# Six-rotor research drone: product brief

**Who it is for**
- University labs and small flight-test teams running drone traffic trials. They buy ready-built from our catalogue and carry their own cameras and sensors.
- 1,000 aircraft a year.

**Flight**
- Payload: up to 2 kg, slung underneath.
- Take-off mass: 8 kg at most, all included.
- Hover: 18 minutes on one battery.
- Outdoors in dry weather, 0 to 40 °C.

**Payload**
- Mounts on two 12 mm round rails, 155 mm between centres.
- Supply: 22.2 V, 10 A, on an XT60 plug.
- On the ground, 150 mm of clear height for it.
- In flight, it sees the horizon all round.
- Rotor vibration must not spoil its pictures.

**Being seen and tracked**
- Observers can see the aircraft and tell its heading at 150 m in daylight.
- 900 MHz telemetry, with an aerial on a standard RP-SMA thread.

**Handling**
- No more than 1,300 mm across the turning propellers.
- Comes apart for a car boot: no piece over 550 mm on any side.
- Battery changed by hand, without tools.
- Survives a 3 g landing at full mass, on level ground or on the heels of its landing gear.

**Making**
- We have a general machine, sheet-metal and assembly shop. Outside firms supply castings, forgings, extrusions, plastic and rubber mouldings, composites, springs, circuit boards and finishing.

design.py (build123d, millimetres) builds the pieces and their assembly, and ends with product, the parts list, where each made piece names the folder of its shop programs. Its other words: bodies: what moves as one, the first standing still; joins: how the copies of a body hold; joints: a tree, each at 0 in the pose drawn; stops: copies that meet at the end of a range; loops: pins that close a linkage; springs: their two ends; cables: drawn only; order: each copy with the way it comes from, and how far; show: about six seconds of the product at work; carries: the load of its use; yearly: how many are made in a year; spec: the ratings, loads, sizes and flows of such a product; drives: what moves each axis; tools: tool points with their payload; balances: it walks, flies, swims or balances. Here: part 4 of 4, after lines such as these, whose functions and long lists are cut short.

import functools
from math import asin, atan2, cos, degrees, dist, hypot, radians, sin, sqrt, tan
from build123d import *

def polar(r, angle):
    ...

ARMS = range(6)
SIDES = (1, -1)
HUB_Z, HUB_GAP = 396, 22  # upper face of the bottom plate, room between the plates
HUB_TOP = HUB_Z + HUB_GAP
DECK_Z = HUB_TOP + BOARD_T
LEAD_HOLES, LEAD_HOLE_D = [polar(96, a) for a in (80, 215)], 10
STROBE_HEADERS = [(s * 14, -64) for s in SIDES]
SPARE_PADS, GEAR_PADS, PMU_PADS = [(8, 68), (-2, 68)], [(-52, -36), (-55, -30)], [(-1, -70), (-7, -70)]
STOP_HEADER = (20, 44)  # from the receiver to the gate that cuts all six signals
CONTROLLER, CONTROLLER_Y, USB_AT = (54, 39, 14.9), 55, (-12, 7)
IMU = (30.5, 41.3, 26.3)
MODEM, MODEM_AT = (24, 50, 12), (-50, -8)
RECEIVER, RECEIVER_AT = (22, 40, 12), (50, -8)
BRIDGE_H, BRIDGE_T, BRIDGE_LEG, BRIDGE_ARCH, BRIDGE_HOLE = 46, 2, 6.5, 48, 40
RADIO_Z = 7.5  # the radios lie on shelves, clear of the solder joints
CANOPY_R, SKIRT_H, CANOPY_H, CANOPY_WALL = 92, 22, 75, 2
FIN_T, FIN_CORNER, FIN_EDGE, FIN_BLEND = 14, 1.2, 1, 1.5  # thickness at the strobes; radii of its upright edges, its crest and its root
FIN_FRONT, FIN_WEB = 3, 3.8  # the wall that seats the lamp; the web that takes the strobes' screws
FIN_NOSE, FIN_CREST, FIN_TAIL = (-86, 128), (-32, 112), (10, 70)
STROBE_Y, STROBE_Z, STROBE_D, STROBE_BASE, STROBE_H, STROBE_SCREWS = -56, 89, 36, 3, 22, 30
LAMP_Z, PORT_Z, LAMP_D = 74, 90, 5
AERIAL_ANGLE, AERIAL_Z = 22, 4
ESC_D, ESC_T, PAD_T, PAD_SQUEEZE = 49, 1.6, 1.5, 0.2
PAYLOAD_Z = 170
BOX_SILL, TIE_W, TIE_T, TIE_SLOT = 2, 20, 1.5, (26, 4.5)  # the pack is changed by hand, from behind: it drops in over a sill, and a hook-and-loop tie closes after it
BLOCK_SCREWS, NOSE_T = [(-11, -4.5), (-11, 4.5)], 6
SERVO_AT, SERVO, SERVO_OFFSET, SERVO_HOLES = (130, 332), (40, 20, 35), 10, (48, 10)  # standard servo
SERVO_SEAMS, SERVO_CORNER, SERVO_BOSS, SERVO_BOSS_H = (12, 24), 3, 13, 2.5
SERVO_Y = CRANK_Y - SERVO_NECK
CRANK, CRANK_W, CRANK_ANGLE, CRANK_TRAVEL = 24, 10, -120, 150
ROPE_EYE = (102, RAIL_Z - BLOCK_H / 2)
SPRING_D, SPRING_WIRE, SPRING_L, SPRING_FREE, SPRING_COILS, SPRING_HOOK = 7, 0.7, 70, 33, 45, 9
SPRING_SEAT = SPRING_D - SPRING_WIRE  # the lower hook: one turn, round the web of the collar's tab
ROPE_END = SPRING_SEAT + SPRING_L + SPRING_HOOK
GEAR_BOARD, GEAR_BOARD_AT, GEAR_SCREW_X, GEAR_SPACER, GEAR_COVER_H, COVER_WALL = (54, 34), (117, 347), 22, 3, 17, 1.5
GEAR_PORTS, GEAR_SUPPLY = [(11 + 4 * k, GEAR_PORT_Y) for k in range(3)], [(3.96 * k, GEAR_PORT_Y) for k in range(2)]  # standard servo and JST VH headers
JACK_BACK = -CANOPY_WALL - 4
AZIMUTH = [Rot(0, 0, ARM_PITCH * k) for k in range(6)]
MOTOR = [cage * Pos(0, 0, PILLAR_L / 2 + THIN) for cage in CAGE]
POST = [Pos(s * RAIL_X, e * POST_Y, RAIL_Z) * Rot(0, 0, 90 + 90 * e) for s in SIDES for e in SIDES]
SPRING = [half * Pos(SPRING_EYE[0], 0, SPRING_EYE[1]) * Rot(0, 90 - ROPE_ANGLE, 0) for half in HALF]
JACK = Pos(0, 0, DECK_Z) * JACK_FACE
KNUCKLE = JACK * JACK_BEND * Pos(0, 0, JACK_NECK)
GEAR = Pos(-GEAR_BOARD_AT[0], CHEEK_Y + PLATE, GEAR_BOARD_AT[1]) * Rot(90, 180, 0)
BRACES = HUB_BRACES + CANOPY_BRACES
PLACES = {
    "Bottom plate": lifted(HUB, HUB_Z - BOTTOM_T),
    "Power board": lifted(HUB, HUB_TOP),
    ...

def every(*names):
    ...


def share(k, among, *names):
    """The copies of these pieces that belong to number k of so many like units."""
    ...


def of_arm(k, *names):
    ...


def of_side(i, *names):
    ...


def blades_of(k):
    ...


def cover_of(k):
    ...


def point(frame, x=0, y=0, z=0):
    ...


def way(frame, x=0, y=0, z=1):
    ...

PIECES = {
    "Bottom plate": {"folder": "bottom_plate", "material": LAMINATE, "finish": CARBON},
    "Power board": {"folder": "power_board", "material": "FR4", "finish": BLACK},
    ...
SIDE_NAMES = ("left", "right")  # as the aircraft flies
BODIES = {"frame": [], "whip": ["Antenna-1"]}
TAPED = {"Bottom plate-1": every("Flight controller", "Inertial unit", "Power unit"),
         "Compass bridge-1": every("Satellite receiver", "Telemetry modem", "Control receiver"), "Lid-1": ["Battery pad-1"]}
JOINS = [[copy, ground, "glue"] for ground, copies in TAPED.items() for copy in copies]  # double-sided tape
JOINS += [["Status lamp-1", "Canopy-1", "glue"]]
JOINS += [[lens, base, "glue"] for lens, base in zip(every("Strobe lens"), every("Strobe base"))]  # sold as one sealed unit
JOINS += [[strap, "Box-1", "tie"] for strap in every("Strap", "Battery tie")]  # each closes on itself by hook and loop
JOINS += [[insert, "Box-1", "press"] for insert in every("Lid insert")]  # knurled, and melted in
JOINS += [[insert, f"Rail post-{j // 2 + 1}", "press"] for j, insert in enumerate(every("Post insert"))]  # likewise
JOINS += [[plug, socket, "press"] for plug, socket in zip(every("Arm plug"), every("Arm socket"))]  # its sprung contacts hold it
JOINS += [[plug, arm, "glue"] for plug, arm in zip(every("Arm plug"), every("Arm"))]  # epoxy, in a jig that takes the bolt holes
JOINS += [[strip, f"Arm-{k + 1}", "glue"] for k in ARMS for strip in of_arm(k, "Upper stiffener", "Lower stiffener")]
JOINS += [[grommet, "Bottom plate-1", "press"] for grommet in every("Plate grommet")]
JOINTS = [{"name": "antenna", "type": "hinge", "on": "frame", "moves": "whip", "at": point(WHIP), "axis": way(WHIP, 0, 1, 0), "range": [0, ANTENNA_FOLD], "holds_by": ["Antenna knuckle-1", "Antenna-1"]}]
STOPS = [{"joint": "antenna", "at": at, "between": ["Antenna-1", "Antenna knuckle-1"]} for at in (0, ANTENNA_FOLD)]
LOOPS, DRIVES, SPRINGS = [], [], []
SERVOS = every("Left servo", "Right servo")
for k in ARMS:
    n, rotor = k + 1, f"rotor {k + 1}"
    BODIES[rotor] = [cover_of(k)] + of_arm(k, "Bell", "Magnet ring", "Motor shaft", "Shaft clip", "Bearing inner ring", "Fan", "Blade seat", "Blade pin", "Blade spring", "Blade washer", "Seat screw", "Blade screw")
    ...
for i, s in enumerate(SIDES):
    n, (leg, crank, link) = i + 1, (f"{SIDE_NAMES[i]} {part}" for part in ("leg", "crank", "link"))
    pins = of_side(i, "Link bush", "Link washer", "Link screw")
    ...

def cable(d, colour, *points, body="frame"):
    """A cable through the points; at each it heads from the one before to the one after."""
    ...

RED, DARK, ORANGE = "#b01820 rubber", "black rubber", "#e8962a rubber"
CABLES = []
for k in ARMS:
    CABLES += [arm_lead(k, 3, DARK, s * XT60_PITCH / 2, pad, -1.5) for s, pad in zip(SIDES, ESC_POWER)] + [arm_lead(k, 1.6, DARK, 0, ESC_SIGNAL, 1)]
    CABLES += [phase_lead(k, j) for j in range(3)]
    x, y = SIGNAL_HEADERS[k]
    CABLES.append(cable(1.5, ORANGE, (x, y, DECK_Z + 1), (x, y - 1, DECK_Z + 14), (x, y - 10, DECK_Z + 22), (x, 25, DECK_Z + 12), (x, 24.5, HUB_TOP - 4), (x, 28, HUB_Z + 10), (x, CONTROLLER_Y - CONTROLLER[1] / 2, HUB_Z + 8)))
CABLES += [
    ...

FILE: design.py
    cable(3, DARK, (-IMU[0] / 2, 5, 401), (-31, 12, 401), (-38, 36, 401), (-36, 47, 401), (-CONTROLLER[0] / 2, 51, 401)),
    cable(2.4, DARK, (0, 12, DECK_Z + BRIDGE_H), (0, 16, 448), (0, 24, 430), (0, 24, 412), (0, 28, 403), (0, CONTROLLER_Y - CONTROLLER[1] / 2, 401)),
    *[cable(1.8, DARK, (at[0], at[1] + size[1] / 2, DECK_Z + RADIO_Z + 6), (s * 46, 30, 433), (s * 28, 33, 432), (s * 16, 27, 426), (s * 15, 26, 412), (s * 15, 29, 403), (s * 15, CONTROLLER_Y - CONTROLLER[1] / 2, 401))
      for s, at, size in ((1, RECEIVER_AT, RECEIVER), (-1, MODEM_AT, MODEM))],
    cable(2, DARK, (MODEM_AT[0] - 3, MODEM_AT[1] - MODEM[1] / 2, DECK_Z + RADIO_Z + 6), (-56, -39, 435), point(JACK, z=JACK_BACK - 10), point(JACK, z=JACK_BACK - 4)),
    cable(3, DARK, (RECEIVER_AT[0] + 7, RECEIVER_AT[1] + RECEIVER[1] / 2, DECK_Z + RADIO_Z + 5), (60, 21, 432), (69, 28, 427), (*polar(CANOPY_R - 4, AERIAL_ANGLE), DECK_Z + AERIAL_Z), (*polar(CANOPY_R + 5, AERIAL_ANGLE), DECK_Z + AERIAL_Z + 1), (*polar(119, AERIAL_ANGLE), 439)),
    # stop switch: from the receiver straight to the power board
    cable(1.5, ORANGE, (RECEIVER_AT[0] + 4, RECEIVER_AT[1] + RECEIVER[1] / 2, DECK_Z + RADIO_Z + 6), (53, 28, 434), (38, 42, 435), (24, 44, 431), (*STOP_HEADER, DECK_Z + 1)),
    # leads down the fin's duct: the strobes' to the power board, the status lamp's to the flight controller
    *[cable(1.2, colour, (s * FIN_T / 2, STROBE_Y + e, DECK_Z + STROBE_Z), *[(s * w, STROBE_Y + aft + e, z) for w, aft, z in ((2, 3.4, 509), (1.5, 9, 498), (1.5, 6, 478), (4, 2, 464))],
            (x + e, y, DECK_Z + 16), (x + e, y, DECK_Z + 1))
      for s, (x, y) in zip(SIDES, STROBE_HEADERS) for e, colour in ((-0.65, RED), (0.65, DARK))],
    cable(1.5, DARK, (0, FIN_NOSE[0] + FIN_FRONT + 5, DECK_Z + LAMP_Z), (0, -67, 488), (0, -62, 464), (0, -36, 442), (-5, 12, 436), (-5, 24, 426), (-5, 25, 412), (-5, 28, 403),
          (-5, CONTROLLER_Y - CONTROLLER[1] / 2, 401)),
    # gear board: supply, command and the two servos; each ends in a plug that stands out of the cover, so the airframe lifts off the gear
    *[cable(1.6, colour, (*pad, HUB_TOP - 0.8), (-60 + s, -46 - s, 414), (-73 + s, -54 - s, 409), *[(LEAD_HOLES[1][0] + s * 1.2, LEAD_HOLES[1][1], HUB_Z + z) for z in (3, -6)], (-72 + s * 2, -45, 378), (-76 + s * 2, 20, 374), (-90 + s * 2, 52, 368), point(GEAR, *port, 28), point(GEAR, *port, 17),
            point(GEAR, *port, GEAR_SPACER + ESC_T)) for s, colour, pad, port in zip(SIDES, (RED, DARK), GEAR_PADS, GEAR_SUPPLY)],
    cable(1.5, DARK, (-CONTROLLER[0] / 2, 60, 405), (-44, 48, 405), (-56, 12, 403), (-62, 2, 392), (-70, 12, 379), (-104, 50, 372), point(GEAR, *GEAR_PORTS[0], 29), point(GEAR, *GEAR_PORTS[0], 18), point(GEAR, *GEAR_PORTS[0], GEAR_SPACER + ESC_T)),
    *[cable(2.4, ORANGE, (s * (SERVO_AT[0] + SERVO[0] / 2 - SERVO_OFFSET), SERVO_Y - SERVO_SEAMS[1], 330), (s * 149, -58, 335), (s * 149, -52, 349), (s * 135, -42, 363), (s * 114, -32, 372), *run,
            point(GEAR, *port, 31), point(GEAR, *port, 18), point(GEAR, *port, GEAR_SPACER + ESC_T))
      for s, port, run in ((1, GEAR_PORTS[1], [(92, -8, 371), (50, 9, 369), (0, 8, 357), (-50, 9, 369), (-92, 8, 372), (-116, 50, 372)]), (-1, GEAR_PORTS[2], [(-116, 10, 373), (-126, 52, 371)]))],
]
for i, s in enumerate(SIDES):
    leg, down = f"{SIDE_NAMES[i]} leg", way(SPRING[i], z=-1)
    CABLES.append({"d": 0.8, "finish": "stainless steel", "through": [["frame", [s * ROPE_EYE[0], 0, ROPE_EYE[1]], down], [leg, point(SPRING[i], z=ROPE_END + 2), down]]})
    CABLES.append(cable(0.8, "stainless steel", *[(s * ROPE_EYE[0], 0, ROPE_EYE[1] + z) for z in (0, NOSE_T + 2)]))  # the same rope, on through the block's eye into its stop
    hook = [point(SPRING[i], 0, y, ROPE_END - z) for y, z in ((0, 0), (2, SPRING_HOOK / 2), ((SPRING_D - SPRING_WIRE) / 2, SPRING_HOOK))]
    CABLES.append(cable(SPRING_WIRE, "stainless steel", *hook, body=leg))  # the spring's upper hook, in the rope's loop
    ring = [polar(SPRING_SEAT / 2, a) for a in range(90, 406, 45)]
    CABLES.append(cable(SPRING_WIRE, "stainless steel", *[point(SPRING[i], x, 0, z + SPRING_SEAT / 2 - 0.55) for x, z in ring], body=leg))  # its lower hook, through the collar's tab


# ---------------------------------------------------------------- order of assembly
def put(copies, side=(0, 0, 1), travel=40):
    """Steps that bring each copy in from that side of its own frame; copies that come the same way share a step."""
    steps = {}
    for copy in copies:
        name, number = copy.rsplit("-", 1)
        steps.setdefault(tuple(way(PLACES[name][int(number) - 1], *side)), []).append(copy)
    return [{"put": together, "from": list(direction), "travel": travel} for direction, together in steps.items()]


def group(name, first, steps, direction, travel=60):
    return [{"group": name, "steps": [{"put": first}, *steps]}, {"put": ["@" + name], "from": direction, "travel": travel}]


BELOW, UP = (0, 0, -1), [0, 0, 1]


def arm_steps(k):
    a, up, down = functools.partial(of_arm, k), way(MOTOR[k]), way(MOTOR[k], z=-1)
    bearings = list(zip(a("Bearing outer ring"), a("Bearing inner ring")))
    rotor = group(f"bell {k + 1}", a("Bell"), put(a("Motor shaft"), BELOW) + put(a("Magnet ring"), BELOW) + put(a("Fan")), up)  # balanced before it goes in
    motor = group(f"motor {k + 1}", a("Motor base"), [
        *put(bearings[0], BELOW), *put(bearings[1]), *put(a("Stator")), *rotor, *put(a("Shaft clip"), (-1, 0, 0)), *put(a("Motor plate"), BELOW), *put(a("Motor screw")),
        *put(a("Lead grommet", "Pod pillar"), BELOW), *put(a("Pod screw")), {"put": a("Isolator")[:1], "from": down, "travel": 30}], up)
    controller = group(f"controller {k + 1}", a("Heat sink"), put(a("Thermal pad")) + put(a("Speed controller")) + put(a("Controller screw")), down)
    plug = {"put": a("Arm plug"), "from": way(AZIMUTH[k], -1, 0, 0), "travel": 20}
    stiffeners = put(a("Upper stiffener")) + put(a("Lower stiffener"), BELOW)
    return group(f"arm {k + 1}", a("Arm"), [*stiffeners, *motor, {"put": a("Isolator")[1:], "from": down, "travel": 30}, *controller, *put(a("Sink screw")), plug], way(AZIMUTH[k], 1, 0, 0))


def propeller_steps(k):
    a = functools.partial(of_arm, k)
    hub = put(a("Blade pin"), BELOW) + [step for copies in (a("Blade spring"), blades_of(k), a("Blade washer"), [cover_of(k)], a("Blade screw")) for step in put(copies)]
    return group(f"propeller {k + 1}", a("Blade seat"), hub, way(MOTOR[k])) + put(a("Seat screw"))


def retract_steps(i):
    a, side = functools.partial(of_side, i), SIDE_NAMES[i]
    leg = group(f"{side} leg", a("Leg socket"), [
        *put(a("Leg sleeve"), BELOW), *put(a("Leg tube"), BELOW), *put(a("Socket screw")), *put(a("Collar"), BELOW, 170), *put(a("Collar screw")), *put(a("Skid tee"), BELOW),
        *put(a("Skid"), (0, 1, 0), 240), *put(a("Tee nut")[:1]), *put(a("Tee screw")), *put(a("Tee nut")[1:]), *put(a("Skid screw")), *put(a("Foot"))], [0, -1, 0], 80)
    servo = group(f"{side} servo", a("Front cheek"), [
        *group(f"{side} servo mount", a("Servo mount"), put(a("Crank bush")), [0, -1, 0]), *put([SERVOS[i], *a("Servo output")], BELOW), *put(a("Servo screw")),
        {"put": a("Crank"), "from": [0, 1, 0], "travel": 20}, *put(a("Crank washer")), *put(a("Crank screw")),
        *put(a("Link bush")[:1]), {"put": a("Link"), "from": [0, 1, 0], "travel": 20}, *put(a("Link washer")[:1]), *put(a("Link screw")[:1]), *put(a("Link bush")[1:], BELOW)], [0, -1, 0])
    return [{"put": a("Rear cheek"), "from": [0, 1, 0], "travel": 30}, *put(a("Side post")), *put(a("Cheek screw")[:4]), *put(a("Leg shaft"), BELOW), *put(a("Shaft screw")[:1]),
            *leg, *servo, *put(a("Link washer")[1:]), *put(a("Cheek screw")[4:] + a("Shaft screw")[1:] + a("Link screw")[1:]), *put(a("Spring"), (1, 0, 0)), *put(a("Rope crimp"), (1, 0, 0)), *put(a("Rope stop"))]


def post_steps(j):
    a = functools.partial(share, j, len(POST))
    return group(f"rail post {j + 1}", a("Rail post"), put(a("Post insert")), way(POST[j], 0, -1, 0), 130) + put(a("Post nut")) + put(a("Post screw"))

ORDER = [
    # landing gear
    {"put": ["Rail block-1"]}, *retract_steps(0), *put(["Cross tube-1"], (-1, 0, 0)),
    *group("right retract", ["Rail block-2"], retract_steps(1), [-1, 0, 0]),
    *[step for name in ("Board spacer", "Gear board", "Gear cover", "Cover screw") for step in put(every(name))],
    *put(every("Rail"), travel=280), *put(every("Block screw")),
    *[{"put": every("Tray clamp")[j::2], "from": [0, 2 * j - 1, 0], "travel": 190} for j in (0, 1)],
    *[step for j in range(len(POST)) for step in post_steps(j)], *put(every("Rail cap")), *put(every("Tray nut")),
    *group("battery box", ["Box-1"], put(every("Lid insert")) + put(["Tray-1"]) + put(every("Box screw")), [0, 0, -1], 120),
    *put(every("Tray screw")), {"put": ["Strap-1"], "in_place": "wound"},
    *[step for k in ARMS for step in group(f"damper {k + 1}", of_arm(k, "Damper pin"), [s for name in ("Damper", "Damper ring", "Cushion", "Damper cap") for s in put(of_arm(k, name))], UP)],
    *put(every("Ring screw")),
    # hub and arms
    *group("airframe", ["Bottom plate-1"], [
        *put(every("Hub brace")), *put(every("Brace screw")[:len(BRACES)]), *put(every("Flight controller", "Inertial unit", "Power unit", "Plate grommet", "Lead clamp")),
        *group("top plate", ["Power board-1"], [*put(every("Arm socket"), BELOW), *put(every("Compass bridge")), *put(every("Bridge screw")), *put(TAPED["Compass bridge-1"])], UP),
        *put(every("Brace screw")[len(BRACES):] + ["Clamp screw-1"]), *[step for k in ARMS for step in arm_steps(k)], *put(every("Arm bolt")), *put(every("Arm nut"))], UP),
    *put(every("Thumb washer")), *put(every("Thumb screw")),
    # canopy, battery and propellers
    *group("canopy", ["Canopy-1"], [
        {"put": ["Status lamp-1"], "path": [[0, 12, 0], [0, 0, -90]]}, *put(every("Strobe base", "Strobe lens")), *put(every("Strobe screw")),
        *put(["Antenna jack-1"]), *put(["Jack nut-1"], travel=20), {"put": ["Antenna knuckle-1", "Antenna-1"], "from": way(KNUCKLE), "travel": 20}], UP, 90),
    *put(every("Canopy screw")), *group("lid", ["Lid-1"], put(["Battery pad-1"]), [0, -1, 0]), *put(every("Lid screw")),
    {"put": ["Battery-1"], "path": [[0, 2, 0], [0, 0, BOX_SILL + 1], [0, 160, 0]]}, {"put": ["Battery tie-1"], "in_place": "wound"},
    # each battery plug is a mated pair, whose halves come on the leads of hub and battery
    {"put": every("Red battery plug", "Black battery plug", "Spare plug"), "from": [0, 0, -1], "travel": 30},
    *[step for k in ARMS for step in propeller_steps(k)],
]


def flying(turns, cranks, seconds):
    return {"move": {**{f"rotor {k + 1}": 360 * turns for k in ARMS}, **{f"{side} crank": cranks for side in SIDE_NAMES}}, "seconds": seconds, "steady": True}


product = {
    "name": "Hexacopter research drone, 800 mm",
    "yearly": 1000,
    "pieces": PIECES,
    "bodies": BODIES,
    "joins": JOINS,
    "joints": JOINTS,
    "stops": STOPS,
    "loops": LOOPS,
    "springs": SPRINGS,
    "drives": DRIVES,
    # The payload hangs under the box from the free ends of both rails. Battery and payload share the 8 kg take-off limit: the full 2 kg flies with a 1.05 kg pack
    "tools": [{"on": "Rail-1", "at": [0, 0, PAYLOAD_Z], "payload_kg": 2}],
    "carries": [{"on": every("Rail"), "newtons": 20}],
    "balances": True,
    # Supply rails
    #   22.2 V, 37 A in hover, 138 A peak: battery with its own protection and 150 A fuse, red and black plugs, 10 AWG leads, power board. The radio's stop switch stops every rotor; pulling the plugs cuts the supply.
    #   22.2 V, 23 A peak to each arm: power board, arm socket and plug, two 16 AWG leads in the grooves, speed controller (940 uF link; 12 V gate and 5 V logic regulators).
    #   6 V, 3 A, twice: a converter on the gear board for each servo, fed from the power board through a fuse and a latching plug; the 3.3 V logic has its own regulator on 22.2 V.
    #   5 V, 3 A: power unit, fed from the power board, for flight controller, inertial unit, satellite receiver, modem, control receiver and status lamp.
    #   22.2 V, 0.1 A: the two strobes, on keyed two-pin sockets behind the power unit's fuse.
    #   22.2 V, 10 A: spare lead with the yellow plug, for a payload.
    # Motors and sensors
    #   Rotors 1 to 6: three phase leads from the speed controller, which senses back-EMF (no encoder, no brake); its command comes from the
    #   flight controller by a three-pin lead to the power board, the arm plug's signal pin and a twin lead in the groove, whose return is on the minus pin.
    #   On the power board all six commands pass a gate, which the receiver's stop channel shuts over its own lead; it keeps its state if the radio link is lost.
    #   Servos with their potentiometers: three-core leads from the gear board, whose input comes from the flight controller; a shunt in each return tells it of a stop or a jam.
    #   Inertial unit, satellite receiver, modem and control receiver: one bus cable each to the flight controller; coaxial lead from the modem to the antenna jack.
    "cables": CABLES,
    "order": ORDER,
    "show": [flying(3, 0, 1.2), {"light": True, "seconds": 0.1}, flying(10, CRANK_TRAVEL, 2), flying(13, CRANK_TRAVEL, 0.8), flying(20, 0, 2), {"move": {"antenna": 10}, "seconds": 0.4}],
    "spec": {"grams": 6800,
             "volts": 22.2, "watts": 820, "run_hours": 0.3,
             "loads": [{"on": "Motor plate-1", "newtons": 24, "way": way(MOTOR[0]), "at": point(MOTOR[0])}]},  # one rotor's full thrust
}
